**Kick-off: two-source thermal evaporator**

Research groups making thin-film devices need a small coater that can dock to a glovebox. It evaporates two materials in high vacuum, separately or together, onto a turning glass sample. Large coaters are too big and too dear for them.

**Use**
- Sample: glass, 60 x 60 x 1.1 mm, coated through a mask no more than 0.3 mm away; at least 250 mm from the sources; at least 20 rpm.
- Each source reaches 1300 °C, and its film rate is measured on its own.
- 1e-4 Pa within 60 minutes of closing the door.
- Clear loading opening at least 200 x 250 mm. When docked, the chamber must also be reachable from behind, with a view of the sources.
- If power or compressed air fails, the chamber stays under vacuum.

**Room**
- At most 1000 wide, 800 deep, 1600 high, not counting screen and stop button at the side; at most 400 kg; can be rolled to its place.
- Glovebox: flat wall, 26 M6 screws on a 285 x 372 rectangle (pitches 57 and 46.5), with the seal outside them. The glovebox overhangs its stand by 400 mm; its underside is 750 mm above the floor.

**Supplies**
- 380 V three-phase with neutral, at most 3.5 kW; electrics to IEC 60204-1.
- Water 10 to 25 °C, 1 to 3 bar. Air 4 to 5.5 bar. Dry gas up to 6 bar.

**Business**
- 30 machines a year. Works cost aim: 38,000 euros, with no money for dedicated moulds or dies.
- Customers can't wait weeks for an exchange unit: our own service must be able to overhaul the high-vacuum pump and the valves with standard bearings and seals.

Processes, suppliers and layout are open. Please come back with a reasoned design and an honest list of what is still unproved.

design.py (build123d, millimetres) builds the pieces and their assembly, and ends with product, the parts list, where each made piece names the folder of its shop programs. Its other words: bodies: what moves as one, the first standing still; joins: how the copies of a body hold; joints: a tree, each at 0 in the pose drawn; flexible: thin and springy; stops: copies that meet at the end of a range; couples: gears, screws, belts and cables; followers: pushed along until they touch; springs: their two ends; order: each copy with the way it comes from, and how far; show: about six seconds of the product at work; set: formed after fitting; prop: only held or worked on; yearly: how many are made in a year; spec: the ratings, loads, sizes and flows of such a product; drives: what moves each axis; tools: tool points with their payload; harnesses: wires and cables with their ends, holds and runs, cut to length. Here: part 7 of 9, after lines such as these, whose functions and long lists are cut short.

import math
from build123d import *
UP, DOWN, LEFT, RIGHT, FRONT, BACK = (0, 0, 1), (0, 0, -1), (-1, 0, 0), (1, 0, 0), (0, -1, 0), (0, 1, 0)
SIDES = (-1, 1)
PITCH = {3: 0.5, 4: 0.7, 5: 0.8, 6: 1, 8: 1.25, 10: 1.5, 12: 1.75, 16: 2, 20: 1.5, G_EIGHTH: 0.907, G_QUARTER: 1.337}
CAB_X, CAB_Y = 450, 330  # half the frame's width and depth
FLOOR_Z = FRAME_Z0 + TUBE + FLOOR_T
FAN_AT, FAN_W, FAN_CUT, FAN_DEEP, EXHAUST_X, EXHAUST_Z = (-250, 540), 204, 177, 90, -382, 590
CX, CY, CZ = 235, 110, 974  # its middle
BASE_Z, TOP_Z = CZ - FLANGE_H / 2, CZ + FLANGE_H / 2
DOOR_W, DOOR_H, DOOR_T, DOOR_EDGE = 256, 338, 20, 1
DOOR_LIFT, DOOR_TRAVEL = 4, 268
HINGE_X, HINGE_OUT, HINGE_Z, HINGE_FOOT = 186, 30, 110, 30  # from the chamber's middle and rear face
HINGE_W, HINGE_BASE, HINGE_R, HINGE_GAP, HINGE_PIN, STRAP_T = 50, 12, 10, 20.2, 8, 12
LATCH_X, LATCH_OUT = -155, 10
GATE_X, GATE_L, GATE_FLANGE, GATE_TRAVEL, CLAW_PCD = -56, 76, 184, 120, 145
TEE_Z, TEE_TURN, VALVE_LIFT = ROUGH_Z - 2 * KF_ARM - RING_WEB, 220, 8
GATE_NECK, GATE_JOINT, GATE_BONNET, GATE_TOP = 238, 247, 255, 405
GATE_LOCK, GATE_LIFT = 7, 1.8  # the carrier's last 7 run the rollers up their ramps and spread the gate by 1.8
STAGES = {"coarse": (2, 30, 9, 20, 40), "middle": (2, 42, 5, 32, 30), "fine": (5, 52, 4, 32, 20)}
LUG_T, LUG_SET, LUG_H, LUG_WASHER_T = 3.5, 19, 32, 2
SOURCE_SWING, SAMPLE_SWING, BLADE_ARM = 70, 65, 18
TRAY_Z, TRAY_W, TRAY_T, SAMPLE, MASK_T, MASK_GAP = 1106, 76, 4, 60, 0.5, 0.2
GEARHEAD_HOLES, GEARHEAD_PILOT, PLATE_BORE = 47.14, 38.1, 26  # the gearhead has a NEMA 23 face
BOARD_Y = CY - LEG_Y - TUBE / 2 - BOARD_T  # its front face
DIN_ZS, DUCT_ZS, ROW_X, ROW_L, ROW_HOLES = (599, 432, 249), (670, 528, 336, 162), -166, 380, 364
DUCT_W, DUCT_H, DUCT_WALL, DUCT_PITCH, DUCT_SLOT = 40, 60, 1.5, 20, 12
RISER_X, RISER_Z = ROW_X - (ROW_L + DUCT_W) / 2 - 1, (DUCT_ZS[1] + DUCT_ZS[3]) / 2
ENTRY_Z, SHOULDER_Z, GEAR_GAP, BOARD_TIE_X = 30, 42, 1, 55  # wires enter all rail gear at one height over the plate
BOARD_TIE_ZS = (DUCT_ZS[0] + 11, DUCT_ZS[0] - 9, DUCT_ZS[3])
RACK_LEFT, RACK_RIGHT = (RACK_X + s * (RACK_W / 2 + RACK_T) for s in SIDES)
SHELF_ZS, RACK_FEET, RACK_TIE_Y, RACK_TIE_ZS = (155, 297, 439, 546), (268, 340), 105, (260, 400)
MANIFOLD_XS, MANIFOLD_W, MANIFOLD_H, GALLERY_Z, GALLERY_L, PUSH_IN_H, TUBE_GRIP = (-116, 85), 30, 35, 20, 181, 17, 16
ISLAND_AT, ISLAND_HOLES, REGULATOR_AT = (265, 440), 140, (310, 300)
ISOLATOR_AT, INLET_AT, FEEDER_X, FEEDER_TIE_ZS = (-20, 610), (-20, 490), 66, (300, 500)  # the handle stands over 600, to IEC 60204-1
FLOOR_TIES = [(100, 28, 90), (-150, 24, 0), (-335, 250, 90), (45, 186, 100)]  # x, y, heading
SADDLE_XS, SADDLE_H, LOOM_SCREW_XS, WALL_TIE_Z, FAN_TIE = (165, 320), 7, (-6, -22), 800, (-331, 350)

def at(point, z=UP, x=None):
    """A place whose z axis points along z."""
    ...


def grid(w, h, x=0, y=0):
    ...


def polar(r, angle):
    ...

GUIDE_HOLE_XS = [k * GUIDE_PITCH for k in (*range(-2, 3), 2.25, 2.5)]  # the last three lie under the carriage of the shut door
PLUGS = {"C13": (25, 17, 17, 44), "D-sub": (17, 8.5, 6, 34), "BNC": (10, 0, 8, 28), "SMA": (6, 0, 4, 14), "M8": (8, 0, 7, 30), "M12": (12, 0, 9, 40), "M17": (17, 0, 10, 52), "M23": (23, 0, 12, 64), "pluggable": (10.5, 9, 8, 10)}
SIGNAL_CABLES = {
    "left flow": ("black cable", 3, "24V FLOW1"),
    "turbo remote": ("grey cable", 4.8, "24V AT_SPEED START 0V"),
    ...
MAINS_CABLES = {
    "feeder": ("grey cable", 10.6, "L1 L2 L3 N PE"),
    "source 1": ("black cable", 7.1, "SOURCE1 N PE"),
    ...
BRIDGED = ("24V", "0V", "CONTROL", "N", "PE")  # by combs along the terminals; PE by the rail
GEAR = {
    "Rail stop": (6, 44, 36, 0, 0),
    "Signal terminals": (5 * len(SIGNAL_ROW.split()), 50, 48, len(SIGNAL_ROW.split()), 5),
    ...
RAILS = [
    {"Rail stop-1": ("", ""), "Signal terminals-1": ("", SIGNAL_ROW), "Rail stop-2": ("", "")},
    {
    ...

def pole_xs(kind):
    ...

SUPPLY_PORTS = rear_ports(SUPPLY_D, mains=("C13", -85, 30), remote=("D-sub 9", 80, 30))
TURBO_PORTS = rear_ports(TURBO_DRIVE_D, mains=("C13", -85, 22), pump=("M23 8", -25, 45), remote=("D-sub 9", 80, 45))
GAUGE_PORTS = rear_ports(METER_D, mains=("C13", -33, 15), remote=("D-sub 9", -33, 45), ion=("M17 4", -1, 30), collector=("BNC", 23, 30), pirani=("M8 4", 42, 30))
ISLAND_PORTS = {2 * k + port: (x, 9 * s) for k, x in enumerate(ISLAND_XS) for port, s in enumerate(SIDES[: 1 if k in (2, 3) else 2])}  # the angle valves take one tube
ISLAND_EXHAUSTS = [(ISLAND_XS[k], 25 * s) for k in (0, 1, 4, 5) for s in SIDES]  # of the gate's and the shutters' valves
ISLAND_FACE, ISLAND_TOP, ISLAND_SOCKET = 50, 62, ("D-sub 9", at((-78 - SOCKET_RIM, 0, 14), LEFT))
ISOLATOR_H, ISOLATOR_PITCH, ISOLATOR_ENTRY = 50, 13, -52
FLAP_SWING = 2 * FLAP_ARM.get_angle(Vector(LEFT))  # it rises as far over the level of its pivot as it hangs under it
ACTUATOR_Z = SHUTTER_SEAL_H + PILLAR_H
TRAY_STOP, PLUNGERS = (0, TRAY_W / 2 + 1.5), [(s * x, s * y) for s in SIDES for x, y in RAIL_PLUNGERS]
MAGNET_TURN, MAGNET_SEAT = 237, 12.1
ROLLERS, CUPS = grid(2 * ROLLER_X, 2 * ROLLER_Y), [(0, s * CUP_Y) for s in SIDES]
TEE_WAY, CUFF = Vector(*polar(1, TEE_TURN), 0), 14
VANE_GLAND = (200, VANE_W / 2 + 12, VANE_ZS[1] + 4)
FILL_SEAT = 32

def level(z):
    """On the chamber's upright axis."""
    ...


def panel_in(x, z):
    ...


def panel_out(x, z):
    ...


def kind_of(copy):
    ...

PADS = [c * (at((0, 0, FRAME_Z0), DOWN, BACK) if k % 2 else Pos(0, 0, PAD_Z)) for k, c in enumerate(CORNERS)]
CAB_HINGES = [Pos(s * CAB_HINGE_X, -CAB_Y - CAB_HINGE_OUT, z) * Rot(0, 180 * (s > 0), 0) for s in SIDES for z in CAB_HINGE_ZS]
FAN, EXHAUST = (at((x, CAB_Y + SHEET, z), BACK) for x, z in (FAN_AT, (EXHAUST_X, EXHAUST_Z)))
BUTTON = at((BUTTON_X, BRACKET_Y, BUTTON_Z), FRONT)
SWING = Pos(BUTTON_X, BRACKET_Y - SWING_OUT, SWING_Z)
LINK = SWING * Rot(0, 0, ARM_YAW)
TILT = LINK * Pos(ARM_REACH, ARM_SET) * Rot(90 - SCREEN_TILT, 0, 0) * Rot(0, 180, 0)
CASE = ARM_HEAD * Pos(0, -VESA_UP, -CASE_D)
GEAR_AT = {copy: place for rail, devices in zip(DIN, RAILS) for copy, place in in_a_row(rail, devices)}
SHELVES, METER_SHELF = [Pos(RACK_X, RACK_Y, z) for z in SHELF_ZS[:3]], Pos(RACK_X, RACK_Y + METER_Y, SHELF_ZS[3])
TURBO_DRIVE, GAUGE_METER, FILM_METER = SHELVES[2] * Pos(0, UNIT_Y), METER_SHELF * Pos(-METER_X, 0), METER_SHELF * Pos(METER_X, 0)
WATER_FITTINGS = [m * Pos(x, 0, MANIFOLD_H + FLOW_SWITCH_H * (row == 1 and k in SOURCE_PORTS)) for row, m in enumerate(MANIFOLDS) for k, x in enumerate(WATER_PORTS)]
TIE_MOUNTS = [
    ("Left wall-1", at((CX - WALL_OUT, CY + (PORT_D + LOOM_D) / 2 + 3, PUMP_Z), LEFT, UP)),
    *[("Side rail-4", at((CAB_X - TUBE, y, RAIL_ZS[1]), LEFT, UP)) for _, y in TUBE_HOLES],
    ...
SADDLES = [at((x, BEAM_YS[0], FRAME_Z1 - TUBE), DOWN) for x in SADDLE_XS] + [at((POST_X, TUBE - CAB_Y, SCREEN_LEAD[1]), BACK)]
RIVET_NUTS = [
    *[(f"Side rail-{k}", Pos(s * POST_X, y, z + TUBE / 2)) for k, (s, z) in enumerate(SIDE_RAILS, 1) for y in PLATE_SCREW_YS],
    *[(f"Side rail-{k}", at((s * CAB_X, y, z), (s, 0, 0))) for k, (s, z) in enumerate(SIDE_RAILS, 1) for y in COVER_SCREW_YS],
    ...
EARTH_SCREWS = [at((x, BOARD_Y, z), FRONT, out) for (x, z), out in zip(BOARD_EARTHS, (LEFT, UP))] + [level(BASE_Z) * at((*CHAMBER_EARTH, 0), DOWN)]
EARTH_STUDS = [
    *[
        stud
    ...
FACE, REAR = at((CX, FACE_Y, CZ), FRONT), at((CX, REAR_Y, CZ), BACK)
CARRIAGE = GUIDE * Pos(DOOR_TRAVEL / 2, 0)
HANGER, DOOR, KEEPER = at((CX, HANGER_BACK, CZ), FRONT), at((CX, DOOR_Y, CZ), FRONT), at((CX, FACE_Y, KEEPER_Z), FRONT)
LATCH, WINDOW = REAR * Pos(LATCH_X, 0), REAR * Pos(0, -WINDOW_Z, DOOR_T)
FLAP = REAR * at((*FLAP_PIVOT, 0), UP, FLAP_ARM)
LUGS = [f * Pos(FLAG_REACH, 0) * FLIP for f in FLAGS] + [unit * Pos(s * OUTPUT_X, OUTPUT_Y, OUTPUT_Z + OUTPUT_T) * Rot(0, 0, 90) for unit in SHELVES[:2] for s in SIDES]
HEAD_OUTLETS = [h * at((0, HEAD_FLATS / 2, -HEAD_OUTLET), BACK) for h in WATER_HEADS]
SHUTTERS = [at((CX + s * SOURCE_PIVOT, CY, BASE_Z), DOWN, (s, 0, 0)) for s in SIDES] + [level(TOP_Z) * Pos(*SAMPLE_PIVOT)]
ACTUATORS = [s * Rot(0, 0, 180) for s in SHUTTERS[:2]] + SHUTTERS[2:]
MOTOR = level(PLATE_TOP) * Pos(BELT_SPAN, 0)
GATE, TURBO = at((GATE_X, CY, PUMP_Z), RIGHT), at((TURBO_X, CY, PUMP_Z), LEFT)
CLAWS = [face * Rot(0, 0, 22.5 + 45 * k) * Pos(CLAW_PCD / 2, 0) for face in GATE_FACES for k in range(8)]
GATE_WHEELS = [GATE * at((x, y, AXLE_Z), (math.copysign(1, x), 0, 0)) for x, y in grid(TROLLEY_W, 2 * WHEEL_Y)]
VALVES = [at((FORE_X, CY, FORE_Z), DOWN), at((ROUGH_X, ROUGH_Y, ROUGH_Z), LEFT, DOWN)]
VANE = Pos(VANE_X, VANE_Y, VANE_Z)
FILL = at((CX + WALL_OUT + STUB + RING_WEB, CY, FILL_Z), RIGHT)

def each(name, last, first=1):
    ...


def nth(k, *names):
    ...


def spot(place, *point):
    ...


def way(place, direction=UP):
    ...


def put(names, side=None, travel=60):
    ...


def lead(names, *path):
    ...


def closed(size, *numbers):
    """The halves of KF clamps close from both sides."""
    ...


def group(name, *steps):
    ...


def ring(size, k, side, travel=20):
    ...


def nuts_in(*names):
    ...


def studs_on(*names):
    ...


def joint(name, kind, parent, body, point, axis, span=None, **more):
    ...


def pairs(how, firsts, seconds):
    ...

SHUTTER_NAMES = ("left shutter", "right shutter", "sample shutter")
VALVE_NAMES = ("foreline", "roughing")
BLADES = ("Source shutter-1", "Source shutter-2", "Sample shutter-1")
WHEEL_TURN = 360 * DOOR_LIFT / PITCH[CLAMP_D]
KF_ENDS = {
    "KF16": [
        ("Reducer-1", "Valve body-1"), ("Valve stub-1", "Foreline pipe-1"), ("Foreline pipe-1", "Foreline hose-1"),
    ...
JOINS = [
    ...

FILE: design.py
    *pairs("weld", ["Bracket post-1", "Post-3"], each("Side rail", 4, 3)),
    *pairs("weld", ["Post-1", "Bracket post-1", "Mullion-1"], each("Long rail", 2)),
    *pairs("weld", ["Post-2", "Post-3"], each("Rear rail", 2)),
    *pairs("weld", ["Side rail-1", "Side rail-3"], each("Long rail", 4, 3)),
    *pairs("weld", ["Side rail-2", "Side rail-4"], each("Chamber beam", 2)),
    *[[pad, post, "weld"] for pad, post in zip(each("Corner pad", 4), ("Post-1", "Bracket post-1", "Post-3", "Post-2"))],
    *pairs("weld", each("Frame leaf", 2), ["Post-1"]),
    *pairs("weld", each("Frame leaf", 4, 3), ["Bracket post-1"]),
    # its rivet nuts, set after coating
    *[[f"Rivet nut-{k}", copy, "stake"] for k, (copy, _) in enumerate(RIVET_NUTS, 1)],
    # sheet work, spot-welded
    *pairs("weld", each("Door leaf", 2), ["Left door-1"]),
    *pairs("weld", each("Door leaf", 4, 3), ["Right door-1"]),
    *pairs("weld", [*each("Rack shelf", 3), "Meter shelf-1", "Drip tray-1"], ["Left rack side-1", "Right rack side-1"]),
    # welded tight, as are the tray's corners
    *pairs("weld", ["Cable collar-1", "Drain socket-1"], ["Drip tray-1"]),
    # studs, welded by capacitor discharge
    *pairs("weld", each("Screen standoff", 4), ["Screen case-1"]),
    *[[f"Earth stud-{k}", copy, "weld"] for k, (copy, _) in enumerate(EARTH_STUDS, 1)],
    # the chamber and what is in it, TIG-welded
    *pairs("weld", ["Left wall-1", "Right wall-1"], ["Chamber floor-1", "Chamber roof-1"]),
    *pairs("weld", ["Front flange-1", "Rear flange-1"], nth(1, "Left wall", "Right wall", "Chamber floor", "Chamber roof")),
    *pairs("weld", ["Chamber leg-1", "Chamber leg-3", "Middle leg-1"], ["Front flange-1"]),
    *pairs("weld", ["Chamber leg-2", "Chamber leg-4"], ["Rear flange-1"]),
    *pairs("weld", nth(1, "Port tube", "Wall stub", "Ion elbow"), ["Left wall-1"]),
    *pairs("weld", ["Wall stub-2", "Pirani elbow-1"], ["Right wall-1"]),
    *pairs("weld", ["Port flange-1", "Port tube-1"], ["Port ring-1"]),
    ["Ion stub-1", "Ion elbow-1", "weld"],
    ["Pirani stub-1", "Pirani elbow-1", "weld"],
    ["Stage hub-1", "Stage plate-1", "weld"],
    *[[blade, hub, "weld"] for blade, hub in zip([*BLADES, "Window shutter-1"], each("Shutter hub", 4))],
    *[[*nth(k, "Hinge pin", "Hinge block"), "press"] for k in (1, 2)],
    *[[*nth(k, "Lance", "Water head"), "solder"] for k in range(1, 5)],
    ["Latch pin-1", "Latch block-1", "press"],
    *[[*nth(k, "Crystal cap", "Crystal head"), "press"] for k in (1, 2)],
    ["Tray stop-1", "Stage plate-1", "press"],
    *[[f"Ball plunger-{k}", f"Tray rail-{2 if x < 0 else 1}", "press"] for k, (x, _) in enumerate(PLUNGERS, 1)],
    ["Screw bush-1", "Hanger-1", "press"],
    ["Index magnet-1", "Index disc-1", "glue"],
    *pairs("rests", ["Mask-1", "Sample-1"], ["Tray-1"]),
    ["Backing plate-1", "Sample-1", "rests"],
    # the guide pins and the clamp nut's screws go in with threadlocker, which is not listed
    *[[f"Boat-{(k + 1) // 2}", f"Boat jaw-{k}", "clamp"] for k in range(1, 5)],
    ["Filter fan-1", "Rear cover-1", "snap"],
    ["Touch glass-1", "Touch panel-1", "glue"],
    *[[device, rail, "snap"] for rail, devices in zip(each("DIN rail", 3), RAILS) for device in devices],
    *[[*nth(k, "Duct lid", "Wire duct"), "snap"] for k in range(1, 5)],
    ["Riser lid-1", "Riser duct-1", "snap"],
    *[[f"Tie mount-{k}", copy, "glue"] for k, (copy, _) in enumerate(TIE_MOUNTS, 1)],
    ["Door magnet-1", "Left door-1", "glue"],
    ["Leak sensor-1", "Drip tray-1", "glue"],
    # ferrules, swaged onto the tubes
    *[[f"Tube coupler-{k}", f"Crystal feedthrough-{(k + 1) // 2}", "crimp"] for k in range(1, 5)],
    *[[*nth(k, "Crystal head", "Crystal feedthrough"), "crimp"] for k in (1, 2)],
    # the feedthroughs
    *[[f"{ring}-{k}", f"{seat}-{(k + 1) // 2}", "press"] for k in range(1, 7) for ring, seat in (("Lip seal", "Shutter feedthrough"), ("Shutter race", "Shutter shaft"))],
    *pairs("press", each("Stage race", 2), ["Stage shaft-1"]),
    *pairs("magnet", ["Pole magnet-1"], each("Pole piece", 2)),
    # the gate's body, tacked in a jig and vacuum-brazed with nickel foil over the whole of each joint
    *[[*nth(k, piece, "Gate body"), "braze"] for k in (1, 2) for piece in ("Gate flange", "Gate rib")],
    [*each("Gate body", 2), "braze"],
    *pairs("braze", ["Gate neck-1"], each("Gate body", 2)),
    # the valves' other seams, TIG-welded; each bellows is welded at its other end too, to the gate's bonnet or the poppet
    *pairs("weld", ["Gate bellows-1", "Roller carrier-1"], ["Rod foot-1"]),
    *pairs("press", [*each("Wheel axle", 4), *each("Spring cup", 2)], ["Gate trolley-1"]),
    ["Gate seal-1", "Gate-1", "snap"],
    *[[*nth(k, *pair), "weld"] for k in (1, 2) for pair in (("Valve stub", "Valve body"), ("Valve bellows", "Bellows collar"))],
    *[[*nth(k, "Poppet seal", "Valve poppet"), "snap"] for k in (1, 2)],
    # the turbo pump
    *pairs("weld", ["Turbo inlet-1", "Turbo barrel-1"], ["Turbo shoulder-1"]),
    ["Channel lid-1", "Turbo base-1", "weld"],
    *pairs("press", ["Turbo rotor-1", *each("Turbo race", 2)], ["Turbo shaft-1"]),
    ["Motor magnet-1", "Turbo shaft-1", "glue"],
    ["Turbo motor-1", "Motor housing-1", "glue"],
    # swing clamps, drawn shut by their wing nuts
    *[join for size, ends in KF_ENDS.items() for k, flanges in enumerate(ends, 1) for join in pairs("clamp", nth(k, f"{size} clamp", f"{size} clamp back"), flanges)],
]

JOINTS = [
    joint("door slide", "slide", "frame", "hanger", spot(CARRIAGE, 0, 0, 10), LEFT, [0, DOOR_TRAVEL], after={"handwheel": WHEEL_TURN}),
    # the screw is left-handed and stays in the hanger: clockwise presses the door on its seal
    joint("handwheel", "hinge", "hanger", "handwheel", spot(HANGER), FRONT, [0, WHEEL_TURN]),
    joint("door lift", "slide", "hanger", "front door", spot(DOOR), FRONT, [0, DOOR_LIFT]),
    joint("star knob", "screw", "swing bolt", "star knob", spot(LATCH, 0, 0, DOOR_T + STRAP_T), BACK, [0, 4320], pitch=PITCH[8], comes_out=True),
    joint("latch", "hinge", "frame", "swing bolt", spot(LATCH, 0, 0, LATCH_OUT), UP, [0, 105], after={"star knob": 1080}, holds_by="hand"),
    joint("rear door", "hinge", "frame", "rear door", spot(REAR, HINGE_X, 0, HINGE_OUT), DOWN, [0, 100], after={"star knob": 1080, "latch": 90}, holds_by="hand"),
    joint("window shutter", "hinge", "rear door", "window shutter", spot(FLAP, 0, 0, DOOR_T / 2), BACK, [0, FLAP_SWING], holds_by=["Spindle seal-1", "Rear door-1"]),
    joint("stage", "hinge", "frame", "stage", spot(level(TOP_Z)), UP),
    joint("stage motor", "hinge", "frame", "stage motor", spot(MOTOR), UP),
    joint("tray", "slide", "stage", "tray", spot(level(TRAY_Z)), FRONT, [0, 70], comes_out=True, holds_by=["Ball plunger-1", "Tray-1"]),
    *[joint(name, "hinge", "frame", name, spot(place), axis, [0, swing]) for name, place, axis, swing in zip(SHUTTER_NAMES, SHUTTERS, (UP, DOWN, UP), (SOURCE_SWING, SOURCE_SWING, SAMPLE_SWING))],
    joint("gate", "slide", "frame", "gate carrier", spot(GATE, 0, GATE_BONNET, 0), UP, [0, GATE_TRAVEL]),
    joint("gate lock", "slide", "gate carrier", "gate trolley", spot(GATE), DOWN, [0, GATE_LOCK]),
    joint("gate lift", "slide", "gate trolley", "gate", spot(GATE), RIGHT, [0, GATE_LIFT]),
    joint("turbo", "hinge", "frame", "turbo rotor", spot(TURBO), RIGHT),
    joint("foreline valve", "slide", "frame", "foreline poppet", spot(VALVES[0]), DOWN, [0, VALVE_LIFT]),
    joint("roughing valve", "slide", "frame", "roughing poppet", spot(VALVES[1]), LEFT, [0, VALVE_LIFT]),
    joint("fill valve", "slide", "frame", "fill plunger", spot(FILL, 0, 0, FILL_SEAT - 2), BACK, [0, 7]),
    joint("left door", "hinge", "frame", "left door", spot(CAB_HINGES[0]), DOWN, [0, 114], holds_by=["Door catch-1", "Left door-1"]),
    joint("right door", "hinge", "frame", "right door", spot(CAB_HINGES[2]), UP, [0, 95], holds_by=["Door catch-2", "Right door-1"]),
    joint("screen swing", "hinge", "frame", "arm", spot(SWING), UP, [-50, 20], holds_by=["Arm base-1", "Arm link-1"]),
    joint("screen tilt", "hinge", "arm", "screen", spot(TILT), way(LINK, RIGHT), [-5, 55], holds_by=["Arm link-1", "Arm head-1"]),
    joint("stop button", "slide", "frame", "stop button", spot(BUTTON, 0, 0, 60), BACK, [0, 4]),
    joint("main switch", "hinge", "frame", "isolator knob", spot(panel_out(*ISOLATOR_AT)), BACK, [0, 90], holds_by=["Isolator plate-1", "Isolator knob-1"]),
]

# Air at 4 bar. The stage: 0.35 N m at 600 rpm x 10 x 2, less losses.
DRIVES = [
    {"joint": "stage", "by": ["Gearhead-1", "Gearhead shaft-1"], "rated": 6, "peak": 9, "speed": 180, "brake": False},
    *[{"joint": name, "by": nth(k, "Shutter actuator", "Actuator shaft"), "rated": 0.6, "peak": 0.8, "speed": 120, "brake": False} for k, name in enumerate(SHUTTER_NAMES, 1)],
    {"joint": "gate", "by": ["Gate cylinder-1", "Gate piston-1"], "rated": 1150, "peak": 1600, "speed": 60, "brake": False},
    {"joint": "turbo", "by": ["Turbo motor-1", "Motor magnet-1"], "rated": 0.06, "peak": 0.12, "speed": 216000, "brake": False},
    *[{"joint": f"{name} valve", "by": nth(k, "Valve cylinder", "Valve piston"), "rated": 270, "peak": 380, "speed": 30, "brake": False} for k, name in enumerate(VALVE_NAMES, 1)],
    {"joint": "fill valve", "by": ["Fill valve-1", "Fill plunger-1"], "rated": 6, "peak": 10, "speed": 200, "brake": False},
]

CABINET_STEPS = [
    put("Post-1"),
    put(each("Side rail", 2), BACK),
    put("Post-2", BACK),
    put([*each("Long rail", 4), *each("Rear rail", 2), *each("Chamber beam", 2)], RIGHT),
    put("Mullion-1", FRONT),
    put(each("Side rail", 4, 3), RIGHT),
    put(["Bracket post-1", "Post-3"], RIGHT),
    put(each("Corner pad", 4), DOWN),
    *studs_on("Post", "Bracket post", "Long rail", "Rear rail", "Side rail", "Chamber beam"),
    *[
        step
        for door, hinges in (("Left door", (1, 2)), ("Right door", (3, 4)))
        for step in (group(door.lower(), put(f"{door}-1"), *[put(nth(k, "Frame leaf", "Door leaf"), BACK) for k in hinges], *studs_on(door)), put("@" + door.lower(), FRONT))
    ],
    put([*each("Door catch", 2), "Door magnet-1", "Door switch-1"], BACK),
    put([*each("Catch screw", 2), *each("Door switch screw", 2)], LEFT, 30),
    put(each("Catch screw", 4, 3), RIGHT, 30),
    *nuts_in("Side rail", "Rear rail", "Chamber beam", "Bracket post"),
    put(each("Tie saddle", 2), DOWN),
    put(each("Bracket screw", 5, 4), DOWN),
    put("Tie saddle-3", BACK),
    put("Bracket screw-6", BACK),
    put(each("Tie mount", 3, 2), LEFT),
    put("Tie mount-10", LEFT),
    put("Loom bracket-1", BACK),
    put(each("Bracket screw", 8, 7), BACK),
    *[put(nth(k, "Castor fork", "Castor wheel", "Castor axle"), DOWN) for k in range(1, 5)],
    put(each("Castor screw", 16), DOWN, 85),
    *[put(nth(k, "Foot stud", "Foot base"), DOWN) for k in range(1, 5)],
    *[put(nth(k, "Foot lock", "Foot lock tip"), way(pad, LEFT), 30) for k, pad in enumerate(PADS, 1)],
    put("Cabinet floor-1", LEFT, 950),
    *nuts_in("Cabinet floor"),
    put(each("Plate screw", 10, 5), UP, 20),
    put(each("Pump mount", 4), UP, 30),
    put(each("Mount nut", 4), DOWN, 30),
    put(["Vane pump-1", "Vane motor-1"], BACK, 300),
    lead(each("Pump screw", 4), (0, 0, 30), (-420, 0, 0)),
    ring("KF25", 3, UP),
    put("Mist filter-1", UP, 20),
    *closed("KF25", 3),
    group(
        "rack",
        put("Left rack side-1"),
        put([*each("Rack shelf", 3), "Meter shelf-1"], RIGHT),
        group("drip tray", put("Drip tray-1"), put("Cable collar-1", UP), put("Drain socket-1", DOWN)),
        put("@drip tray", RIGHT),
        put("Right rack side-1", RIGHT),
        put("Leak sensor-1", UP),
        put(each("Tie mount", 8, 7), LEFT, 15),
        put([*each("Source supply", 2), *nth(1, "Turbo drive", "Gauge controller", "Thickness monitor")], FRONT, 450),
        put(each("Shelf screw", 10), DOWN, 20),
    ),
    lead("@rack", (0, 0, 10), (-10, 0, 0), (0, 620, 0)),
    put(each("Plate screw", 14, 11), UP, 20),
    group(
        "controls",
        put("Mounting plate-1"),
        put([*each("DIN rail", 3), *each("Wire duct", 4), "Riser duct-1"], FRONT),
        put(each("DIN screw", 16), FRONT, 80),
        *[put(list(devices), FRONT) for devices in RAILS],
        put(each("Earth screw", 2), FRONT),
    ),
    lead("@controls", (0, -45, 0), (10, 0, 0), (0, 0, 620)),
    put(each("Plate screw", 2), FRONT, 20),
    put(each("Plate screw", 4, 3), UP, 20),
    group("deck", put("Deck-1"), *studs_on("Deck")),
    put("@deck", UP),
    put(each("Deck screw", 6), UP),
    put(["Loom grommet-1", *each("Tube grommet", 2)], UP),
]

WELDING_STEPS = [
    put("Chamber floor-1"),
    group(
        "left wall",
        put("Left wall-1"),
        put(nth(1, "Port tube", "Wall stub", "Ion elbow"), LEFT),
        put("Port ring-1", LEFT),
        put("Port flange-1", LEFT),
        put("Ion stub-1", UP),
    ),
    put("@left wall", UP),
    group("right wall", put("Right wall-1"), put(["Wall stub-2", "Pirani elbow-1"], RIGHT), put("Pirani stub-1", UP)),
    put("@right wall", UP),
    put("Chamber roof-1", UP),
    put("Front flange-1", FRONT),
    put("Rear flange-1", BACK),
    put([*each("Chamber leg", 4), "Middle leg-1"], DOWN),
]


def shutter_steps(k):
    place = SHUTTERS[k - 1]
    out, side = way(place), way(place, RIGHT)
    return [
        group(
            f"feedthrough {k}",
            put(f"Shutter feedthrough-{k}"),
            *[put(seal, out, 30) for seal in each("Lip seal", 2 * k, 2 * k - 1)],
            group(
                f"spindle {k}",
                put(f"Shutter shaft-{k}"),
                put(f"Shaft clip-{k}", way(place, LEFT), 15),
                *[put(nth(n, "Shutter bearing", "Shutter race"), way(place, end), 110) for n, end in ((2 * k - 1, DOWN), (2 * k, UP))],
            ),
            put(f"@spindle {k}", out, 120),
            put(f"Bore clip-{k}", out, 30),
        ),
        put(f"Shutter seal-{k}", out),
        put(f"@feedthrough {k}", out, 110),
        put(each("Feedthrough screw", 4 * k, 4 * k - 3), out),
        put([f"Shutter coupling-{k}", *each("Actuator pillar", 2 * k, 2 * k - 1)], out),
        put(nth(k, "Shutter actuator", "Actuator shaft"), out),
        put(each("Actuator screw", 2 * k, 2 * k - 1), out, 120),
        put(each("Hub screw", 2 * k + 4, 2 * k + 3), side, 15),
    ]


def blade_steps(k):
    place = SHUTTERS[k - 1]
    out, side = way(place), way(place, RIGHT)
    return [
        group(f"blade {k}", put(f"Shutter hub-{k}"), put(BLADES[k - 1], way(place, DOWN)), put(f"Hub screw-{k}", side, 15)),
        lead(f"@blade {k}", tuple(Vector(out) * -20), (math.copysign(10, CX - place.position.X), 0, 0), (0, 260, 0)),
    ]


def crystal_steps(k):
    inward = (-30 * SIDES[k - 1], 0, 0)
    return [
        put(f"Sleeve seal-{k + 4}", UP),
        lead(f"Crystal feedthrough-{k}", (0, 0, 130), inward, (0, -100, 0)),
        put(f"Crystal nut-{k}", DOWN),
        put(each("Tube coupler", 2 * k, 2 * k - 1), DOWN),
        lead(nth(k, "Crystal head", "Crystal", "Crystal cap"), (0, 0, 30), inward, (0, -100, 0)),
    ]


def water_head_steps(k):
    fittings = put(f"Water fitting-{k + 10}", DOWN), put(f"Water fitting-{k + 14}", way(HEAD_OUTLETS[k - 1]))
    return [
        *[put(copy, DOWN, 30) for copy in nth(k, "Head nut", "Head seal")],
        group(f"water head {k}", put(f"Water head-{k}"), put(f"Lance-{k}", UP), *fittings),
        put(f"@water head {k}", DOWN, 100),
    ]


SOURCE_STEPS = [
    put(each("Sleeve seal", 4), UP),
    put(each("Insulating sleeve", 4), UP),
    put(each("Electrode seal", 4), UP),
    put(each("Electrode", 4), UP, 140),
    put(each("Insulating bar", 2), DOWN, 90),
    put(each("Disc spring", 4), DOWN, 90),
    put(each("Electrode nut", 4), DOWN, 90),
    put(each("Electrode nut", 8, 5), DOWN),
    put(each("Cable flag", 4), DOWN),
    put(each("Electrode nut", 12, 9), DOWN),
    put(each("Lug bolt", 4), UP, 25),
    put(each("Source arm", 4), UP),
    put(each("Source arm screw", 4), UP),
    put(each("Boat", 2), UP),
    put(each("Boat jaw", 4), UP),
    put(each("Jaw screw", 8), UP),
    lead("Divider-1", (0, 0, 60), (0, -260, 0)),
    put(each("Shield screw", 6, 5), UP),
]

STAGE_STEPS = [
    group(
        "stage feedthrough",
        put("Stage feedthrough-1"),
        *[
            step
            for k, next_up in ((1, "Pole magnet-1"), (2, "Bearing spacer-1"))
            for step in (group(f"pole {k}", put(f"Pole piece-{k}"), put(f"Pole seal-{k}", UP, 10)), put(f"@pole {k}", UP), put(next_up, UP))
        ],
        group("stage spindle", put("Stage shaft-1"), put(nth(1, "Stage bearing", "Stage race"), DOWN, 100), put("Bearing spacer-2", UP, 100), put(nth(2, "Stage bearing", "Stage race"), UP, 100)),
        put("@stage spindle", UP, 110),
        put("Bearing cap-1", UP, 100),
        put(each("Bearing cap screw", 4), UP),
    ),
    put("Stage seal-1", UP),
    put("@stage feedthrough", UP, 80),
    put(each("Flange screw", 10, 5), UP, 70),
    group(
        "holder",
        put("Stage plate-1"),
        put("Stage hub-1", UP),
        put(["Tray stop-1", *each("Tray rail", 2)], DOWN),
        put(each("Ball plunger", 4), DOWN),
        put(each("Tray rail screw", 4), UP),
    ),
    lead("@holder", (0, 0, -60), (0, -220, 0)),
    lead("Stage set screw-1", (60, 0, 0), (0, 0, -100), (0, -200, 0)),
    group("sample", put("Tray-1"), put("Mask-1", UP), put("Sample-1", UP), put("Backing plate-1", UP)),
    put("@sample", FRONT, 220),
    put(each("Drive post", 4), UP),
    put("Stage pulley-1", UP, 90),
    put("Stage set screw-2", RIGHT, 40),
    group(
        "drive",
        put("Motor plate-1"),
        put(nth(1, "Gearhead", "Gearhead shaft", "Stage motor"), UP),
        *[lead(f"Gearhead screw-{k}", (0, 0, 15), (0, 3 * y, 0)) for k, (_, y) in enumerate(grid(GEARHEAD_HOLES, GEARHEAD_HOLES), 1)],
        put("Motor pulley-1", DOWN),
        put("Stage set screw-4", RIGHT),
        put(["Home sensor-1", "Sensor plug-1"], FRONT),
        put(each("Sensor screw", 2), FRONT),
    ),
    put("@drive", UP, 100),
    # the endless belt lies slack round the stage pulley before the drive goes on, and is tensioned by sliding the plate
    {"put": ["Belt-1"], "in_place": "wound"},
    put(each("Motor plate screw", 4), UP, 30),
    group("index", put("Index disc-1"), put("Index magnet-1", (*polar(1, MAGNET_TURN), 0))),
    put("@index", UP),
    put("Stage set screw-3", RIGHT, 30),
    group("union", put(nth(1, "Union rotor", "Union body", "Union cap")), put("Union stay-1", FRONT)),
    put("@union", UP, 220),
]

DOOR_STEPS = [
    put("Door seal-1", FRONT),
    put("Door seal-2", BACK),
    put(["Rail bar-1", "Keeper-1"], FRONT),
    put([*each("Bar screw", 4), *each("Keeper screw", 2)], FRONT),
    put("Guide rail-1", FRONT),
    put(each("Guide screw", len(GUIDE_HOLE_XS)), FRONT),
    put("Guide carriage-1", RIGHT, 120),
    put(["Left end block-1", "Right end block-1"], FRONT),
    put([*each("Long block screw", 4), *each("Short block screw", 4)], FRONT),
    group(
        "sliding door",
        put("Hanger-1"),
        put(["Screw bush-1", "Carriage plate-1"], BACK),
        put([*each("Hanger screw", 4), *each("Ball bush", 2)], FRONT),
        put(each("Bush screw", 8), FRONT),
        put("Clamp screw-1", BACK, 80),
        put("Thrust washer-1", FRONT),
        put("Handwheel-1", FRONT),
        put("Handwheel screw-1", UP, 20),
        group("door plate", put("Front door-1"), put(["Clamp nut-1", *each("Guide pin", 2), *each("Door handle", 2)], FRONT), put([*each("Flange screw", 4), *each("Handle screw", 4)], FRONT)),
        put("@door plate", BACK, 80),
    ),
    put("@sliding door", FRONT, 100),
    put([*each("Carriage screw", 4), "Keeper lip-1"], FRONT),
    put(each("Plate screw", 16, 15), FRONT),
    put(each("Hinge block", 2), BACK),
    put(each("Hinge screw", 4), BACK),
    group("latch", put("Latch block-1"), put("Swing bolt-1", BACK), put("Latch pin-1", UP)),
    put("@latch", BACK),
    put(each("Latch screw", 2), BACK),
    group(
        "rear door",
        put("Rear door-1"),
        *[put(name, BACK) for name in nth(1, "Window seal", "Window", "Window cushion", "Window ring")],
        put([*each("Hinge strap", 2), "Latch fork-1"], BACK),
        put([*each("Feedthrough screw", 18, 13), *each("Hinge screw", 10, 5)], BACK),
        put("Shield glass-1", FRONT),
        put("Door liner-1", FRONT),
        put(each("Liner spacer", 10, 9), FRONT),
        put([*each("Shield screw", 4), *each("Liner screw", 10, 9)], FRONT),
        group("window spindle", put("Window spindle-1"), *[put(seal, FRONT, 40) for seal in each("Spindle seal", 2)[::-1]]),
        put("@window spindle", BACK),
        group("window shutter", put("Shutter hub-4"), put("Window shutter-1", BACK), put("Hub screw-4", way(FLAP, RIGHT), 15)),
        put("@window shutter", FRONT),
    ),
    put("@rear door", BACK, 100),
    put(each("Hinge pin", 2), UP),
    put("Star knob-1", BACK),
]


def angle_valve(k):
    place = VALVES[k - 1]
    out, side = way(place), way(place, RIGHT)
    return group(
        f"angle valve {k}",
        put(f"Valve body-{k}"),
        put(f"Valve stub-{k}", side),
        group(
            f"valve insert {k}",
            put(f"Valve poppet-{k}"),
            *[put(copy, out, 80) for copy in nth(k, "Valve bellows", "Bellows collar", "Collar seal", "Stem seal")],
            put(f"Poppet seal-{k}", way(place, DOWN), 10),
        ),
        put(f"@valve insert {k}", out),
        *[put(copy, out) for copy in nth(k, "Valve bonnet", "Bonnet seal")],
        group(f"piston {k}", put(f"Valve piston-{k}"), put(f"Piston seal-{k}", way(place, DOWN), 10), put(f"Piston magnet-{k}", out, 10)),
        put(f"@piston {k}", out),
        *[put(copy, out) for copy in nth(k, "Piston nut", "Valve spring", "Valve cylinder", "Silencer")],
        put(each("Valve screw", 4 * k, 4 * k - 3), out, 70),
        put(f"Air elbow-{k}", way(place, LEFT)),
        *[put(copy, side) for copy in (f"Reed switch-{k}", f"Socket screw-{k + 4}")],
    )


GATE_VALVE = group(
    "gate valve",
    put("Gate body-1"),
    put(nth(1, "Gate flange", "Gate rib"), RIGHT),
    group("seat half", put("Gate body-2"), put(nth(2, "Gate flange", "Gate rib"), LEFT)),
    put("@seat half", LEFT),
    put("Gate neck-1", UP),
    put("Neck seal-1", UP),
    group(
        "gate works",
        put("Gate trolley-1"),
        put(each("Spring cup", 2), RIGHT),
        *[put(copies, way(wheel), 30) for k, wheel in enumerate(GATE_WHEELS, 1) for copies in (f"Wheel shim-{k}", nth(k, "Gate wheel", "Wheel race"), f"Wheel axle-{k}")],
        # with the carrier in a vice, the rod run out and the bonnet pushed down, the rod is tightened by its flats to 15 N m, with threadlocker
        group("carrier", put("Roller carrier-1"), *[put(copy, UP) for copy in nth(1, "Rod foot", "Gate bellows", "Gate bonnet")], put(["Gate cylinder-1", "Gate piston-1"], UP, 200)),
        put("@carrier", LEFT),
        put(each("Lock roller", 2 * len(ROLLERS), len(ROLLERS) + 1), LEFT),
        put(each("Lock roller", len(ROLLERS)), LEFT),
        put("Gate-1", LEFT),
        put("Gate seal-1", LEFT),
        *[put(each(name, 2), RIGHT) for name in ("Gate spring", "Gate post", "Gate post screw")],
    ),
    put("@gate works", UP, 320),
    put([*each("Neck screw", 4), *each("Cylinder screw", 4)], DOWN, 40),
    put("Tie mount-9", RIGHT),
)


def stack_steps():
    """From the base up: each spacer ring passes over the rotor, and each stator's halves close from both sides."""
    for stage, (count, *_) in reversed(STAGES.items()):
        for k in range(count, 0, -1):
            yield from (put(f"{stage.title()} stator-{n}", side, 80) for n, side in ((2 * k - 1, DOWN), (2 * k, UP)))
            yield put(f"{stage.title()} spacer-{k}", RIGHT, 110)


TURBO_PUMP = group(
    "turbo pump",
    put("Turbo base-1"),
    put("Channel lid-1", LEFT),
    put("Barrel seal-1", RIGHT, 10),
    group(
        "turbo spindle",
        put("Motor housing-1"),
        put("Housing seal-1", RIGHT, 115),
        put("Damper ring-1", RIGHT, 10),
        put(["Turbo motor-1", *each("Motor winding", 2)], LEFT, 105),
        group("turbo shaft", put("Turbo shaft-1"), put("Motor magnet-1", LEFT, 95), put(nth(2, "Turbo bearing", "Turbo race"), LEFT)),
        put("@turbo shaft", LEFT, 185),
        put(nth(1, "Turbo bearing", "Turbo race"), RIGHT, 65),
        put("Bearing retainer-1", RIGHT),
        put(each("Retainer screw", 3), RIGHT),
    ),
    put("@turbo spindle", LEFT, 175),
    put(each("Housing screw", 6), LEFT),
    put("Socket seal-1", UP),
    put(["Turbo socket-1", *each("Turbo nipple", 2)], UP),
    put(each("Socket screw", 4), UP),
    # the rotor goes on at 110 C and cools under the press; the shaft's tail stands on the anvil, so that no force passes the bearings; the cap follows, and the rotor is balanced
    *[put(copy, RIGHT, 110) for copy in nth(1, "Rotor sleeve", "Turbo rotor", "Rotor nut")],
    put("Preload spring-1", LEFT),
    group("finned cap", put("Finned cap-1"), put(["Finned cap seal-1", "Damper ring-2"], RIGHT, 12)),
    put("@finned cap", LEFT),
    put(each("Finned cap screw", 3), LEFT),
    *stack_steps(),
    group("turbo case", put("Turbo barrel-1"), *[put(copy, RIGHT) for copy in nth(1, "Turbo shoulder", "Turbo inlet", "Inlet screen", "Screen clip")]),
    put("@turbo case", RIGHT, 120),
    put([*each("Barrel screw", 8), *each("Turbo leg", 4)], LEFT, 80),
    put(each("Turbo foot", 4), LEFT),
    put("Outlet seal-1", DOWN),
    put("Turbo outlet-1", DOWN),
    put(each("Outlet screw", 4), DOWN),
    put("Turbo plug-1", UP),
)

PUMP_STEPS = [
    ring("KF16", 4, LEFT),
    angle_valve(2),
    put("@angle valve 2", LEFT),
    *[lead(half, (0, 0, z), (0, -75, 0), (-200, 0, 0)) for half, z in (("KF16 clamp back-4", 25), ("KF16 clamp-4", -34))],
    ring("KF16", 5, DOWN),
    put("Tee-1", DOWN, 10),
    *closed("KF16", 5),
    ring("KF16", 7, DOWN, 8),
    ring("KF25", 2, UP),
    {"put": ["Pump hose-1"], "in_place": "threaded"},
    *closed("KF16", 7),
    put("KF25 clamp back-2", BACK, 21),
    lead("KF25 clamp-2", (0, -70, 0), (-340, 0, 0)),
    ring("ISO", 1, LEFT),
    GATE_VALVE,
    put("@gate valve", LEFT),
    *[lead(f"Claw-{k}", (2.5, 0, 0), way(CLAWS[k - 1], (18, 0, 0))) for k in range(1, 9)],
    *[lead(f"Claw bolt-{k}", (36, 0, 0), (0, math.copysign(200, CLAWS[k - 1].position.Y - CY), 0)) for k in range(1, 9)],
    ring("ISO", 2, LEFT),
    TURBO_PUMP,
    put("@turbo pump", LEFT),
    *[
        step
        for k in range(9, 17)
        for step in (group(f"claw {k}", put(f"Claw-{k}"), put(f"Claw bolt-{k}", LEFT)), lead(f"@claw {k}", (-12.5, 0, 0), way(CLAWS[k - 1], (18, 0, 0))))
    ],
    ring("KF40", 1, DOWN),
    put("Reducer-1", DOWN),
    *closed("KF40", 1),
    ring("KF16", 1, DOWN),
    angle_valve(1),
    lead("@angle valve 1", (0, 0, -3), (0, -80, 0)),
    *closed("KF16", 1),
    ring("KF16", 2, RIGHT),
    put("Foreline pipe-1", RIGHT),
    *closed("KF16", 2),
    ring("KF16", 3, RIGHT),
    ring("KF16", 6, tuple(TEE_WAY)),
    {"put": ["Foreline hose-1"], "in_place": "threaded"},  # it is bent in between its two flanges
    *closed("KF16", 3, 6),
    ring("KF25", 1, UP),
    put(nth(1, "Ion gauge", "Ion plug", "Collector boot"), UP),
    ring("KF16", 8, UP),
    put(nth(1, "Pirani gauge", "Pirani collar", "Pirani head"), UP),
    ring("KF16", 9, RIGHT),
    put(["Fill valve-1", "Fill plunger-1"], RIGHT),
    *closed("KF25", 1),
    lead("KF16 clamp back-8", (-19, 0, 0), (0, 0, 40), (0, -200, 0)),
    put("KF16 clamp-8", RIGHT),
    *closed("KF16", 9),
]

CLOSING_STEPS = [
    put("Tie mount-1", LEFT, 15),
    put(each("Tie mount", 5, 4), RIGHT, 15),
    put("Earth screw-3", DOWN, 15),
    put(each("Lug bolt", 8, 5), DOWN, 25),
    *[put(each(name, last, last - 3), side, 40) for name in ("Cable lug", "Lug washer", "Lug nut") for last, side in ((4, DOWN), (8, UP))],
    put("Screen bracket-1", RIGHT),
    put(each("Bracket screw", 3), RIGHT, 20),
    put([*nth(1, "Stop box", "Stop lid", "Stop button"), *each("Stop lid screw", 4)], FRONT),
    put(nth(1, "Arm base", "Arm link", "Arm head"), FRONT),
    put([*each("Case screw", 4), *each("Arm screw", 2)], BACK),
    group(
        "screen",
        put("Screen case-1"),
        put(each("Screen standoff", 4), way(CASE)),
        put(["Touch panel-1", "Touch glass-1"], way(CASE, DOWN)),
        put(each("Screen grommet", 2), way(CASE, BACK), 12),
        put(each("Panel clip", 4), way(CASE)),
        put("Screen back-1", way(CASE)),
        put(each("Case screw", 8, 5), way(CASE)),
    ),
    put("@screen", way(CASE, DOWN)),
    put(each("Arm head screw", 4), way(CASE), 10),
    group(
        "services",
        put("Service panel-1"),
        *studs_on("Service panel"),
        put([*each("Water manifold", 2), *nth(1, "Valve island", "Air regulator", "Gas regulator", "Isolator"), *each("Tie mount", 12, 11)], FRONT),
        put([*each("Service screw", 8), *each("Water port", 2), "Bulkhead union-1", "Bulkhead nut-2", "Exhaust union-2", "Mains gland-1"], BACK),
        put(["Isolator plate-1", "Isolator knob-1"], BACK),
        put([*each("Flow switch", 2), *each("Exhaust throttle", len(ISLAND_EXHAUSTS))], FRONT),
        put([*each("Water fitting", 10), "Bulkhead nut-1", "Exhaust nut-2", "Gland nut-1"], FRONT),
        put(["Water valve-1", "Check valve-1"], LEFT),
    ),
    put("@services", BACK, 100),
    put(each("Cover screw", 26, 21), BACK),
    group("rear cover", put("Rear cover-1"), *studs_on("Rear cover"), put(["Filter fan-1", "Exhaust union-1"], BACK, 80), put(["Exhaust nut-1", "Tie mount-6"], FRONT)),
    put("@rear cover", BACK, 100),
    put(each("Cover screw", 20, 17), BACK),
    put([*each("Duct lid", 4), "Riser lid-1"], FRONT),
    group("left cover", put("Left cover-1"), *studs_on("Left cover")),
    put("@left cover", LEFT),
    put(each("Cover screw", 8), LEFT),
    group("right cover", put("Right cover-1"), *studs_on("Right cover")),
    lead("@right cover", (12, 0, 0), (0, 60, 0)),
    put([*each("Cover screw", 16, 9), "Cover grommet-1"], RIGHT),
]

LINER_STEPS = [
    step
    for k, (liner, inward) in enumerate((("Left liner-1", RIGHT), ("Right liner-1", LEFT)), 1)
    for step in (
        put(each("Liner spacer", 4 * k, 4 * k - 3), inward, 20),
        lead(liner, (24 * inward[0], 0, 0), (0, 260, 0)),
        lead(each("Liner screw", 4 * k, 4 * k - 3), (30 * inward[0], 0, 0), (0, 260, 0)),
    )
]


# Wiring and tubes
REAR_COVER_ON, SERVICE_PANEL_ON = "Cover screw-17", "Cover screw-21"
STANDS_OUT = {plug: sizes[3] for plug, sizes in PLUGS.items()} | {"ferrule": 5, "ring": 11}
CORE_COLOURS = ("white", "brown", "green", "yellow", "grey", "pink", "blue", "red")  # DIN 47100
TURBO_NETS = ("U", "V", "W", "SENSE+", "SENSE-", "PTC1", "PTC2")
PHASES = [stage + phase for stage in ("", "1", "2") for phase in ("L1", "L2", "L3")]
LIVE = {**dict.fromkeys(PHASES, 8), "3L1": 8, "3L2": 8, "3L3": 3.5, "SOURCE1": 8, "SOURCE2": 8, "PUMP": 3.5, "TURBO": 1.5, "CONTROL": 1}
AMPS = {**LIVE, **dict.fromkeys(("A+", "A-", "B+", "B-"), 2.8), "DC": 4, "24V": 2.5, "0V": 2.5, "MOTOR": 1.5, "SAFE": 1, "U": 5, "V": 5, "W": 5, "FILAMENT+": 2.5, "FILAMENT-": 2.5}


def end(copy, by, place, **more):
    """The cable leaves along the z axis of place; its pins follow x."""
    return {"on": copy, "by": by, "at": spot(place), "out": way(place), "row": way(place, RIGHT), **more}


def plug(copy, place, port, **more):
    return end(copy, port[0], place * port[1], **more)


def ring_end(copy, place):
    return {"on": copy, "by": "ring M5", "at": spot(place), "out": way(place, RIGHT), "row": way(place)}


def push_in(copy, place):
    return end(copy, "fitting", place * Pos(0, 0, PUSH_IN_H))


def water_port(row, k):
    return push_in(f"Water fitting-{5 * row + k + 1}", WATER_FITTINGS[5 * row + k])


def air_port(k):
    return end("Valve island-1", "fitting", panel_in(*ISLAND_AT) * Pos(*ISLAND_PORTS[k], ISLAND_TOP))


def actuator_port(k, port):
    return end(f"Shutter actuator-{k}", "fitting", ACTUATORS[k - 1] * at((-34, 0, ACTUATOR_Z + 10 + 11 * port), LEFT))


def tie(copy, point, along):
    return {"tie": copy, "at": point, "along": along}


def saddle(k, across):
    return tie(f"Tie saddle-{k}", spot(SADDLES[k - 1], 0, 0, SADDLE_H + across / 2), RIGHT)


def mount(k, across):
    return tie(f"Tie mount-{k}", spot(TIE_MOUNTS[k - 1][1], 0, 0, SADDLE_H + across / 2), UP)


def fork(point, along):
    return {"at": point, "along": tuple(Vector(along).normalized())}


def coil(centre, r, angles, drift):
    """The slack of a lead, wound in an upright loop that drifts backward."""
    x, y, z = centre
    return [(x + u, y + k * drift, z + v) for k, (u, v) in enumerate(polar(r, angle) for angle in angles)]


def cable(start, finish, kind, d, nets, mm2=0.25, pins=None):
    """Its cores go from pin to like pin, unless those at the finish are named."""
    nets = nets.split()
    colours = ["brown", "black", "grey"][: len(nets) - 2] + ["blue", "green-yellow"] if "N" in nets else CORE_COLOURS
    amps = [{"N": AMPS.get(nets[0]), "PE": 0, "24V": 0.4, "0V": 0.4}.get(net, AMPS.get(net, 0.1)) for net in nets]
    cores = [[net, str(k + 1), pins[k] if pins else str(k + 1), colours[k], amps[k]] for k, net in enumerate(nets)]
    return {"kind": f"{len(nets)}x{mm2} {kind}", "d": d, "from": start, "to": finish, "cores": cores}


def hose(start, finish, d):
    return {"kind": f"white PU hose {d}x{ {4: 2.5, 6: 4, 12: 9}[d]}", "d": d, "from": start, "to": finish}


def harness(name, after, ends, holds, routes, ducted=(), wrapped=(), single=(), dressed=(), **lines):
    """Each route goes from an end or hold, through points, to the next; it is cut to the length of that curve."""
    stations = ends | holds

    def leaving(key, toward):
        point, station = Vector(stations[key]["at"]), stations[key]
        if key in ends:
            return point + Vector(station["out"]) * (0 if "drawn" in station else STANDS_OUT.get(station["by"].split()[0], 0)), Vector(station["out"])
        along = Vector(station["along"])
        return point, along * math.copysign(1, along.dot(Vector(toward) - point))

    runs = list(ducted)
    for first, *points, last in routes:
        (a, out), (b, back) = leaving(first, points[0]), leaving(last, points[-1])
        length = math.ceil(Edge.make_spline([a, *map(Vector, points), b], [out, -back], scale=False).length)
        runs.append({"via": [first, 0, *points, last], "dressed": True} if last in dressed else {"via": [first, length, *points, last]})
        if first in holds and last in holds and last not in single:
            runs[-1]["cover"] = "spiral" if last in wrapped else "white ties"
    reached = [run["via"][k] for run in runs for k in (0, -1)]
    return {"name": name, "after": after, "ends": {key: ends[key] for key in ends if key in reached}, "holds": holds, "runs": runs, **lines}


def on_plate(x, z, depth=ENTRY_Z):
    return round(x, 1), BOARD_Y - depth, round(z, 1)


def terminal(copy, side, x, **more):
    """A rail device's wire entry at x, above (1) or below (-1)."""
    return end(copy, "ferrule", GEAR_AT[copy] * at((x, side * GEAR[kind_of(copy)][1] / 2, ENTRY_Z), (0, side, 0)), **more)


def into_duct(entry, across, depth):
    """The duct that an entry faces, and the way through its nearest slot to a lane inside."""
    (x, _, z), side = entry["at"], round(entry["out"][2])
    duct = min(DUCT_ZS, key=lambda height: abs(height - z))
    slot = ROW_X + DUCT_PITCH * round((x - ROW_X) / DUCT_PITCH)
    x = slot + 0.3 * (x - slot)
    return duct, [on_plate(x, duct - side * DUCT_W / 2, (ENTRY_Z + depth) / 2), on_plate(x, duct + across, depth)]


def panel_wiring():
    """Single wires between the terminals of each net: to terminals of their own where the row is bridged, else in a chain."""
    ends, nets, runs, wires = {}, {}, [], []
    for copy, rows in (device for rail in RAILS[::-1] for device in rail.items()):
        for side, row in zip((1, -1), rows):
            for k, (net, x) in enumerate(zip(row.split(), pole_xs(kind_of(copy))), 1):
                if net != "-":
                    nets.setdefault(net, []).append((f"{copy} {'top' if side > 0 else 'foot'} {k}", terminal(copy, side, x)))
    for net, places in nets.items():
        row = [place for place in places if "terminals" in place[0]]
        for link in zip([place for place in places if place not in row], row) if net in BRIDGED else zip(places, places[1:]):
            ends |= dict(link)
            wide, deep = (3, 5) if net in (*LIVE, "N", "PE") else (5, 7)  # thick wires keep to the middle lanes
            across, depth = 4 * (len(wires) % wide - wide // 2), ENTRY_Z + 4 * (len(wires) % deep - deep // 2)
            if net in PHASES and link[0][1]["at"][2] == link[1][1]["at"][2]:  # a link between two breakers turns in the middle lane
                across = 0
            (a, (first, way_in)), (b, (last, way_out)) = ((name, into_duct(entry, across, depth)) for name, entry in link)
            riser = [on_plate(RISER_X + across, z + across, depth) for z in (first, last) if first != last]
            straight = first == last and abs(way_in[0][0] - way_out[0][0]) < DUCT_SLOT and way_in[0][2] != way_out[0][2]
            points = [way_in[0], way_out[0]] if straight else [*way_in, *riser, *way_out[::-1]]
            path, climb = [ends[a]["at"], *points, ends[b]["at"]], abs(first - last)
            stretch, duct = max((slot[0][0] - RISER_X, z) for z, slot in ((first, way_in), (last, way_out)))
            runs.append({"via": [a, 0, *points, b], "dressed": True})
            if climb > sum(map(math.dist, path, path[1:])) / 2:
                runs[-1]["in"] = "Riser duct-1"
            elif stretch > climb + DUCT_W / 4 and not straight:
                runs[-1]["in"] = f"Wire duct-{DUCT_ZS.index(duct) + 1}"
            size = {"N": "1.5 mm2 light blue", "PE": "1.5 mm2 green-yellow"}.get(net, "2.5 mm2 black" if net in PHASES else "1.5 mm2 black" if net in LIVE else "0.75 mm2 dark blue" if net in AMPS else "0.5 mm2 dark blue")
            wires.append([net, f"{a}.1", f"{b}.1", size, AMPS.get(net, 0.1)])
    name, entry = [place for place in nets["PE"] if "terminals" in place[0]][-1]
    ends |= {name: entry, "plate": ring_end("Earth screw-1", EARTH_SCREWS[0])}
    runs.append({"via": [name, 0, *into_duct(entry, 0, ENTRY_Z)[1], on_plate(ROW_X + ROW_L / 2, DUCT_ZS[2], 9), "plate"], "dressed": True, "in": "Wire duct-3"})
    return {"name": "Panel", "after": "Rail stop-6", "ends": ends, "runs": runs, "wires": wires + [["PE", f"{name}.1", "plate.1", "4 mm2 green-yellow"]]}


def landing(copy, side, cables):
    """The ends of field cables on a row of terminals, and their runs along its duct to the tie at the right."""
    xs, pitch, ends, runs = pole_xs(kind_of(copy)), GEAR[kind_of(copy)][4], {}, {}
    mouth = ROW_X + ROW_L / 2 - 40
    for k, (name, (_, _, nets)) in enumerate(cables.items()):
        count = len(nets.split())
        ends[f"row {name}"], xs = terminal(copy, side, sum(xs[:count]) / count, pitch=pitch), xs[count:]
        duct, (slot, corner) = into_duct(ends[f"row {name}"], 12 * side, ENTRY_Z)
        jog = [slot] * (count == 2 and abs(ends[f"row {name}"]["at"][0] - slot[0]) > pitch)  # a thin cable that faces a finger is led round it
        lane = [on_plate(mouth, duct + side * (11 - 7 * (k // 5)), ENTRY_Z + 8 * ((k + 2) % 5 - 2))] * (corner[0] < mouth - 70)
        lane += [(corner[0] + 36, *corner[1:])] * (corner[0] > mouth)
        runs[name] = {"via": [f"row {name}", 0, *jog, corner, *lane, "plate"], "dressed": True}
        if corner[0] < mouth:
            runs[name]["in"] = f"Wire duct-{DUCT_ZS.index(duct) + 1}"
    return ends, runs

# Supplies, and what they reach:
#   mains 3 x 380 V + N + PE, 3 kW: cord, isolator, feeder, main breaker C16, main contactor, branch breakers C10
#   L1, L2 at 220 V, wired for 8 A each: contactor 1, the two source supplies; each can give 8 V, 180 A, but the PLC sets none above 4 V; from there two 50 mm2 cables, electrodes and boat
#   L3 at 220 V: vane pump 3.5 A by contactor 2, turbo drive 1.5 A; ahead of the main contactor, 1 A: gauge controller, fan, control supply
#   24 V, 5 A, by the breaker C3: PLC, analogue module, touch screen, thickness monitor, switches, home sensor
#   stop button and the switch of the left door, which covers the panel, in two channels: the safety relay drops the main contactor, the PLC's second output group (SAFE) and the stepper drive
#   reset: a key on the screen pulses RESET, the PLC's first output group, on unswitched 24 V; it reaches the relay (READY) through the main contactor's mirror contact
#   the right door covers only closed instruments, which are read and set while they run
#   the gauge's second set point (SEALED) closes once air pressure holds both chamber doors shut; without it the stage has a quarter of its current, 36 N at its corners
#   both flow switches and the gauge's first set point, in series: the coil of contactor 1, so that the boats heat only with water and vacuum
#   PLC outputs: six air valves, fill valve (only with the gate shut and the sources off), vane pump, turbo start, sources on, stage steps
#   air 4 to 5.5 bar: bulkhead, regulator, island; from there to gate, both angle valves and three shutters; throttles in the exhausts set the speeds of gate and shutters
#   argon or nitrogen, to 6 bar: gas regulator, which gives 30 mbar and blows off at 70, then the fill valve
#   water with corrosion inhibitor, 1 to 3 bar: upper manifold to turbo, stage, each pair of electrodes and both crystals; back through the lower one, each source past a flow switch of its own
#   leaks in the cabinet fall into the drip tray, which drains through the service panel; once its sensor is wet (DRY off), the PLC shuts the inlet valve (WATER) and stops sources and turbo until it is reset
#   the return has a check valve, and without flow the flow switches drop contactor 1
PANEL = panel_wiring()

ISOLATOR_ENDS = [end("Isolator-1", "ferrule", panel_out(*ISOLATOR_AT) * at((0, s * ISOLATOR_H / 2, ISOLATOR_ENTRY), (0, s, 0)), pitch=ISOLATOR_PITCH) for s in SIDES]
INLET = harness(
    "Mains cord",
    SERVICE_PANEL_ON,
    {"isolator": ISOLATOR_ENDS[1], "wall": {"by": "open", "at": (INLET_AT[0], CAB_Y + 75, 220), "out": UP}},
    {"gland": {"by": "Mains gland-1", "at": spot(panel_out(*INLET_AT)), "along": BACK}},
    [["isolator", (INLET_AT[0], 286, INLET_AT[1] + 30), "gland"], ["gland", (INLET_AT[0], CAB_Y + 58, INLET_AT[1] - 35), (INLET_AT[0], CAB_Y + 74, 350), "wall"]],
    cables=[cable("wall", "isolator", "black cable", MAINS_CABLES["feeder"][1], "L1 L2 L3 N PE", 2.5)],
)

MAINS_ROW_ENDS, MAINS_DUCTED = landing("Mains terminals-1", -1, MAINS_CABLES)
MAINS_ENDS = {
    "feeder": ISOLATOR_ENDS[0],
    **{f"source {k}": plug(f"Source supply-{k}", SHELVES[k - 1], SUPPLY_PORTS["mains"]) for k in (1, 2)},
    "turbo drive": plug("Turbo drive-1", TURBO_DRIVE, TURBO_PORTS["mains"]),
    "gauges": plug("Gauge controller-1", GAUGE_METER, GAUGE_PORTS["mains"]),
    "vane pump": end("Vane motor-1", "lead", VANE * at(VANE_GLAND, DOWN)),
    "fan": end("Filter fan-1", "ferrule", FAN * at((14 - FAN_CUT / 2, FAN_CUT / 2 - 0.3, -30), BACK), pitch=5),
}
MAINS = harness(
    "Mains",
    REAR_COVER_ON,
    MAINS_ROW_ENDS | MAINS_ENDS,
    {
        "plate": tie("Mounting plate-1", on_plate(BOARD_TIE_X, BOARD_TIE_ZS[2], 13), RIGHT),
        **{f"floor {k}": tie("Cabinet floor-1", (x, y, FLOOR_Z + up), (*polar(1, heading), 0)) for k, ((x, y, heading), up) in enumerate(zip(FLOOR_TIES, (13, 4, 4, 4)), 1)},
        "rack 1": mount(7, 15),
        "rack 2": mount(8, 14),
        "cover": mount(6, MAINS_CABLES["fan"][1]),
        **{f"panel {k}": mount(10 + k, MAINS_CABLES["feeder"][1]) for k in (1, 2)},
    },
    [
        ["plate", (103, -42, 157), "floor 1"],
        ["floor 1", (108, 170, 138), (100, 255, 146), (76, 305, 205), "panel 1"],
        ["panel 1", (FEEDER_X, 317, 400), "panel 2"],
        ["panel 2", (FEEDER_X + 6, 292, 620), (58, 282, 680), (24, 281, 695), (-9, 281, 678), "feeder"],
        ["floor 1", (112, 165, 152), (146, 202, 178), "source 1"],
        ["floor 1", (120, 94, 180), "rack 1"],
        ["rack 1", (122, 145, 322), (148, 198, 327), "source 2"],
        ["rack 1", (RACK_LEFT - 15, RACK_TIE_Y, 330), "rack 2"],
        ["rack 2", (136, 103, 455), (172, 75, 464), "turbo drive"],
        ["rack 2", (116, 92, 465), (101, 78, 512), (122, 56, 550), (163, 24, 560), "gauges"],
        ["floor 1", (70, 74, 136), (-30, 40, 133), "floor 2"],
        ["floor 1", (90, 85, 140), (58, 135, 134), "floor 4"],
        ["floor 4", (33, 246, 148), (21, 264, 210), "vane pump"],
        ["floor 2", (-280, 40, 133), (-333, 140, 133), "floor 3"],
        ["floor 3", (-334, 308, 185), "cover"],
        ["cover", (-327, 307, 400), "fan"],
    ],
    MAINS_DUCTED.values(),
    single=("floor 2", "floor 3", "floor 4", "cover", "panel 1", "panel 2"),
    cables=[cable(f"row {name}", name, *sizes, 2.5 if name == "feeder" else 1.5, ("L", "N", "PE") if MAINS_ENDS[name]["by"] == "C13" else None) for name, sizes in MAINS_CABLES.items()],
)

SOURCE_CABLES = harness(
    "Source cables",
    "Cable lug-8",
    {f"lug {k}": end(f"Cable flag-{k}" if k < 5 else f"Source supply-{(k - 3) // 2}", "ring M8", lug * Pos(LUG_SET, 0, LUG_H), drawn=f"Cable lug-{k}") for k, lug in enumerate(LUGS, 1)},
    {},
    [
        ["lug 1", (210, 76, 615), (212, 152, 520), (210, 166, 380), "lug 5"],
        ["lug 2", (222, 192, 530), (262, 196, 380), "lug 6"],
        ["lug 3", (258, 76, 615), (246, 150, 520), "lug 7"],
        ["lug 4", (273, 176, 545), "lug 8"],
    ],
    wires=[[f"BOAT{(k + 1) // 2}{'-+'[k % 2]}", f"lug {k}.1", f"lug {k + 4}.1", f"50 mm2 {'red' if k % 2 else 'black'} silicone", 180] for k in range(1, 5)],
)

SIGNAL_ROW_ENDS, SIGNAL_DUCTED = landing("Signal terminals-1", 1, SIGNAL_CABLES)
